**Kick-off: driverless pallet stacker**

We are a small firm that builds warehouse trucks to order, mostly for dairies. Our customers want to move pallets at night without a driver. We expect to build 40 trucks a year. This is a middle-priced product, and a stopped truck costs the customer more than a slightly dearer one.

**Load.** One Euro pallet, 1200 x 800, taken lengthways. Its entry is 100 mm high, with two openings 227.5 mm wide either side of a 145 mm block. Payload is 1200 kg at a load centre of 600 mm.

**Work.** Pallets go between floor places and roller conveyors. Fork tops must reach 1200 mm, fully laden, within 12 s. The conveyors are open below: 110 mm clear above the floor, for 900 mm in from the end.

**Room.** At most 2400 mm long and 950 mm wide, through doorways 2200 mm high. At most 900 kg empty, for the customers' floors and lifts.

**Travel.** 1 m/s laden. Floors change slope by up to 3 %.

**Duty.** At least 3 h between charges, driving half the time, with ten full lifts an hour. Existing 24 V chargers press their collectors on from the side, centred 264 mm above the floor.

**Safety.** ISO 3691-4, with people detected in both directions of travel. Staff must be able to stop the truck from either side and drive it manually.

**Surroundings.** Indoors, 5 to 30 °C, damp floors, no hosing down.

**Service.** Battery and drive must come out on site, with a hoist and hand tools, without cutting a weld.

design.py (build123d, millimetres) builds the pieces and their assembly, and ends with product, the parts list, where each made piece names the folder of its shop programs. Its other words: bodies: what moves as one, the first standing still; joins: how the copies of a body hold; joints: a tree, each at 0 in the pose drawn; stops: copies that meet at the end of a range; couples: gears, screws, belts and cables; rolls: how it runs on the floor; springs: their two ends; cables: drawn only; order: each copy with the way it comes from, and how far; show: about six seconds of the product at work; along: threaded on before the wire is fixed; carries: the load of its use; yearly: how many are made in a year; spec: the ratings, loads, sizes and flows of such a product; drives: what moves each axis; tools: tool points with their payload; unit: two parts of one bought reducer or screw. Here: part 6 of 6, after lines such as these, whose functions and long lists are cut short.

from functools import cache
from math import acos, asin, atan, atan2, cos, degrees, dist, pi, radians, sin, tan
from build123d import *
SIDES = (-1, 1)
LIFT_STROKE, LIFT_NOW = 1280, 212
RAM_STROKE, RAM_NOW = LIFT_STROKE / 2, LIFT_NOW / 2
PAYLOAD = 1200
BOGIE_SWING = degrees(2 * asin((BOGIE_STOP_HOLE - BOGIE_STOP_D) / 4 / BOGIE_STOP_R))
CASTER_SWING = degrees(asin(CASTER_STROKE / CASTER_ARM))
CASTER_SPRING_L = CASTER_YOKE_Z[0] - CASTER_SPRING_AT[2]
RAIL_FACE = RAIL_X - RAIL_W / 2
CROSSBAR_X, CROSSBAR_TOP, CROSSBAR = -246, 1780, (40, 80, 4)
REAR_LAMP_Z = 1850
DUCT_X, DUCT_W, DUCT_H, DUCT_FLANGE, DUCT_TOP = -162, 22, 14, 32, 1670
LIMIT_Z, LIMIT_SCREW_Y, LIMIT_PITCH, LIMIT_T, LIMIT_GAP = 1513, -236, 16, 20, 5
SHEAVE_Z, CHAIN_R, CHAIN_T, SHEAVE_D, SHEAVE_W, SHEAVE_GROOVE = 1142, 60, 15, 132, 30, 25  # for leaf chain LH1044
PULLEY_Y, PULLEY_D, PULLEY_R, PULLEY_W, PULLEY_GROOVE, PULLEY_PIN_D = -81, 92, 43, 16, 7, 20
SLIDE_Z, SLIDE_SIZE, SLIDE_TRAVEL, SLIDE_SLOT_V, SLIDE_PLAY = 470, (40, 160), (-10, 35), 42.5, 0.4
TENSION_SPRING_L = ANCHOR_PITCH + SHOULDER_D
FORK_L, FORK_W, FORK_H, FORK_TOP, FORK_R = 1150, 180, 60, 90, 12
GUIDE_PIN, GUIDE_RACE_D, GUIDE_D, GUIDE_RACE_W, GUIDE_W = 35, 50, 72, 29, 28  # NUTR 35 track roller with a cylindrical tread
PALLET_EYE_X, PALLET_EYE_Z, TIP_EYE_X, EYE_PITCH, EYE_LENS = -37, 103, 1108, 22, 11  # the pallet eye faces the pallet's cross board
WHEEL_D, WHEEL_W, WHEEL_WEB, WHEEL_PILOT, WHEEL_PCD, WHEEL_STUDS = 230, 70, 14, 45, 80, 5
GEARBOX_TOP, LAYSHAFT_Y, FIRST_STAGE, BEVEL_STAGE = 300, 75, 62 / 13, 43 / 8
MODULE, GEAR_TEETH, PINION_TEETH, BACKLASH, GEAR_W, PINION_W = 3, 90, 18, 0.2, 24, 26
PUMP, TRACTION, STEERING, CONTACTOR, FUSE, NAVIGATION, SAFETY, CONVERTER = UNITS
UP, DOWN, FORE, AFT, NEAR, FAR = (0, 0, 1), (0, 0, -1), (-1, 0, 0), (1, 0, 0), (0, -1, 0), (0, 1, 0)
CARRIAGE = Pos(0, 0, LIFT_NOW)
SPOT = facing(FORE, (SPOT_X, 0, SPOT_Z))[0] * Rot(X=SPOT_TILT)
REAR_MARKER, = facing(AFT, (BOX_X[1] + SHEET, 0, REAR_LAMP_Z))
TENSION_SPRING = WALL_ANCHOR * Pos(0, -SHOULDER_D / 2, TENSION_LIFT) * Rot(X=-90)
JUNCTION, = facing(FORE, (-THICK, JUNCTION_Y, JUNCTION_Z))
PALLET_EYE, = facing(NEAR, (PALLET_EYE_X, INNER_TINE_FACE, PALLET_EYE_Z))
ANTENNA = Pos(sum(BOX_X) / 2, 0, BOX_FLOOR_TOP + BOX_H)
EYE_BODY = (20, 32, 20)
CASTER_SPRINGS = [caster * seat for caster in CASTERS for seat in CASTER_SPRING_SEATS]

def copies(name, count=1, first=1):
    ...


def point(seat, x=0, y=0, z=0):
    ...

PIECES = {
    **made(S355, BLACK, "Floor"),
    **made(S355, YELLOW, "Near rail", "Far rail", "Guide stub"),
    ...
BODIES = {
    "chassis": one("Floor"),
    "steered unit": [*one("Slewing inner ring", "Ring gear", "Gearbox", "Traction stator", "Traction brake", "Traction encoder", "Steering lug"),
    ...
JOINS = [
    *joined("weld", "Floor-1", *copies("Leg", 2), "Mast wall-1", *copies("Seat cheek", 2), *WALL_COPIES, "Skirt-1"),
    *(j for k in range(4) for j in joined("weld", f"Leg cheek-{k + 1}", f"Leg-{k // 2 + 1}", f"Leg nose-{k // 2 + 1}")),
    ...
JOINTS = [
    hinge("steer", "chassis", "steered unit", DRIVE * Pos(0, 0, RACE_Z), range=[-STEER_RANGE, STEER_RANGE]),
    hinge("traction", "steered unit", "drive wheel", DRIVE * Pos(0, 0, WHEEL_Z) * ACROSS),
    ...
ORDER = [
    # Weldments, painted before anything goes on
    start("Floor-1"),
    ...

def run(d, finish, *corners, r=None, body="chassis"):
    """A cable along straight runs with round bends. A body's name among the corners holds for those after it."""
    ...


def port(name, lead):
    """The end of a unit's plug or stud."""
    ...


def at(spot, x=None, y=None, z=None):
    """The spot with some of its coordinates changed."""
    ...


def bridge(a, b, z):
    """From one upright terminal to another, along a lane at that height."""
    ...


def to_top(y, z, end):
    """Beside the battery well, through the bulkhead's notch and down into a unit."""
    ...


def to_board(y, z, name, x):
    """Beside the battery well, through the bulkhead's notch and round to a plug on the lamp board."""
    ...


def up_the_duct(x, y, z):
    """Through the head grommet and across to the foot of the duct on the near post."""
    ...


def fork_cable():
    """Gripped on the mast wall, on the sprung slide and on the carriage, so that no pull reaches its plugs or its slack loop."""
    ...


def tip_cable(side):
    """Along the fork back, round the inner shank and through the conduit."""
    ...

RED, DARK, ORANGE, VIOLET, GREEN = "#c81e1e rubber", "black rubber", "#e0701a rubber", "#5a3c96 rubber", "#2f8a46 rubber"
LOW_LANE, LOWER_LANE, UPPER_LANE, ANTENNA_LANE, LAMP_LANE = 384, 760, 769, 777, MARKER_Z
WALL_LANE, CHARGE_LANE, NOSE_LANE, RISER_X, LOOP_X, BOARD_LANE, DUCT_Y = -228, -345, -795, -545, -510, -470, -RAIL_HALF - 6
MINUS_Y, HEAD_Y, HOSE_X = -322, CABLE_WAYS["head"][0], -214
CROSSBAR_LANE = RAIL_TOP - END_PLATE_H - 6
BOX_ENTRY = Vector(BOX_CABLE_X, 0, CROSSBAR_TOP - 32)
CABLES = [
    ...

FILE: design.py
    # Head
    run(6, DARK, *to_board(HEAD_Y, UPPER_LANE - 7, "head", BOARD_LANE)[::-1], *up_the_duct(DUCT_X + 16, HEAD_Y, UPPER_LANE - 7), (DUCT_X + 16, DUCT_Y, CROSSBAR_LANE + 1), (CROSSBAR_X - 16, DUCT_Y, CROSSBAR_LANE + 1),
        BOX_ENTRY + (4, -90, 0), BOX_ENTRY + (4, 0, 0), BOX_ENTRY + (4, 0, 62), point(REAR_MARKER, 0, -40, -20), point(REAR_MARKER, 0, -3, -20), point(REAR_MARKER, 0, -3)),
    run(5, DARK, *to_top(HEAD_Y, ANTENNA_LANE, port(NAVIGATION, "antenna"))[::-1], *up_the_duct(DUCT_X + 10, HEAD_Y, ANTENNA_LANE), (DUCT_X + 10, DUCT_Y, CROSSBAR_LANE - 5),
        (CROSSBAR_X - 24, DUCT_Y, CROSSBAR_LANE - 5), BOX_ENTRY + (-4, -90, -6), BOX_ENTRY + (-4, -4, -6), BOX_ENTRY + (-4, -4, 60), point(ANTENNA, z=-40), point(ANTENNA, z=-14)),
    run(4, DARK, point(REAR_MARKER, 0, 4), point(REAR_MARKER, 8, 4, -36), at(BOX_ENTRY + (-3, 5, 0), z=REAR_LAMP_Z + 4), BOX_ENTRY + (-3, 5, 0), point(SPOT, -20, 60, -30), point(SPOT, -20, 41, -30)),
    run(3, DARK, *to_top(HEAD_Y + 7, UPPER_LANE, port(SAFETY, "limit"))[::-1], *up_the_duct(DUCT_X + 5, HEAD_Y + 7, UPPER_LANE),
        (DUCT_X + 5, DUCT_Y, DUCT_TOP + 7), (RAIL_FACE - 10, DUCT_Y, DUCT_TOP + 7), (RAIL_FACE - 10, -205, DUCT_TOP + 7), (RAIL_FACE - 10, -205, LIMIT_Z + 14)),

    # Carriage
    fork_cable(), tip_cable(-1), tip_cable(1),
    run(4, DARK, *bridge(point(CARRIAGE * JUNCTION, 0, -30, 24), point(CARRIAGE * PALLET_EYE, 0, EYE_BODY[1] / 2, EYE_LENS), LIFT_NOW + 170), body="carriage"),
]

STEER_RATIO = GEAR_TEETH / PINION_TEETH
WHEEL_TURN = 360 / (pi * WHEEL_D)  # degrees a millimetre


def lifted(by):
    """The forks at a height."""
    rollers = {f"guide roller {k}": round(degrees(2 * by / GUIDE_D)) * way for k, way in enumerate((1, -1, -1, 1), 1)}
    return {"lift": by, "sheave": -round(degrees(by / 2 / CHAIN_R)), "cable pulley": -round(degrees(by / 2 / PULLEY_R)), **rollers}


product = {
    "name": "Driverless pallet stacker",
    "yearly": 40,
    "pieces": PIECES,
    "bodies": BODIES,
    "joins": JOINS,
    "joints": JOINTS,
    "stops": [
        *({"joint": "ram", "at": at, "between": ["Cylinder rod-1", "Cylinder barrel-1"]} for at in (-RAM_NOW, RAM_STROKE - RAM_NOW)),
        {"joint": "lift", "at": LIFT_STROKE - LIFT_NOW, "between": ["Carriage cap-1", "Top stop-1"]},
        *({"joint": f"bogie {k}", "at": side * BOGIE_SWING, "between": [f"Rocker-{2 * k}", f"Bogie stop-{2 * k}"]} for k in (1, 2) for side in SIDES),
        *({"joint": f"caster arm {k}", "at": at, "between": [f"Caster arm-{k}", f"Caster fork-{k}"]} for k in (1, 2) for at in (0, CASTER_SWING)),
        *({"joint": "cable slide", "at": at, "between": ["Cable slide-1", "Shoulder screw-1"]} for at in SLIDE_TRAVEL),
    ],
    "springs": [
        *({"copy": f"Caster spring-{k + 1}", "from": [f"caster arm {k // 2 + 1}", point(seat)], "to": [f"caster {k // 2 + 1}", point(seat, z=CASTER_SPRING_L)]} for k, seat in enumerate(CASTER_SPRINGS)),
        {"copy": "Tension spring-1", "from": ["chassis", point(TENSION_SPRING)], "to": ["cable slide", point(TENSION_SPRING, z=TENSION_SPRING_L)]},
    ],
    "couples": [
        {"follows": "steering pinion", "drive": "steer", "ratio": -STEER_RATIO, "between": ["Pinion-1", "Ring gear-1"]},
        {"follows": "encoder pinion", "drive": "steer", "ratio": -STEER_RATIO, "between": ["Pinion-2", "Ring gear-1"]},
        {"follows": "layshaft", "drive": "traction", "ratio": -BEVEL_STAGE, "between": ["Layshaft-1", "Wheel shaft-1"], "unit": True},
        {"follows": "traction rotor", "drive": "layshaft", "ratio": -FIRST_STAGE, "between": ["Input pinion-1", "Layshaft-1"], "unit": True},
        {"follows": "ram", "drive": "lift", "ratio": 0.5, "cable": True},  # the ram drives the carriage through a leaf chain
    ],
    "drives": [
        {"joint": "traction", "by": ["Traction stator-1", "Traction rotor-1"], "rated": 84, "peak": 400, "speed": round(1500 * WHEEL_TURN), "brake": True},
        {"joint": "steer", "by": ["Steering motor-1", "Steering shaft-1"], "rated": 170, "peak": 400, "speed": 90},
        {"joint": "lift", "by": ["Cylinder barrel-1", "Cylinder rod-1"], "rated": 14500, "peak": 15700, "speed": 115, "brake": True},  # the check valve holds the load
    ],
    "tools": [{"on": "Fork back-1", "at": point(CARRIAGE, 600, 0, FORK_TOP), "payload_kg": PAYLOAD}],
    "rolls": {"along": AFT, "driven_by": "traction", "wheels": [
        ["traction", "Drive wheel-1"], *([f"load roller {k}", f"Load roller-{k}"] for k in range(1, 5)), *([f"caster wheel {k}", f"Caster wheel-{k}"] for k in (1, 2))]},
    "carries": [{"on": copies("Fork", 2), "newtons": round(PAYLOAD * 9.81)}],
    "cables": CABLES,
    "order": ORDER,
    "show": [
        {"move": {"traction": -300}, "seconds": 1.5},
        {"move": {"steer": 90}, "seconds": 0.8},
        {"move": {"steer": -30}, "seconds": 0.8},
        {"move": {"steer": 0}, "seconds": 0.4},
        {"move": lifted(1000), "seconds": 2},
        {"move": {"traction": 0}, "seconds": 1.5},
        {"move": lifted(-180), "seconds": 2},
        {"move": lifted(0), "seconds": 0.6},
    ],
    "spec": {"grams": 760000, "volts": 24, "size": [None, None, 1935]},
}
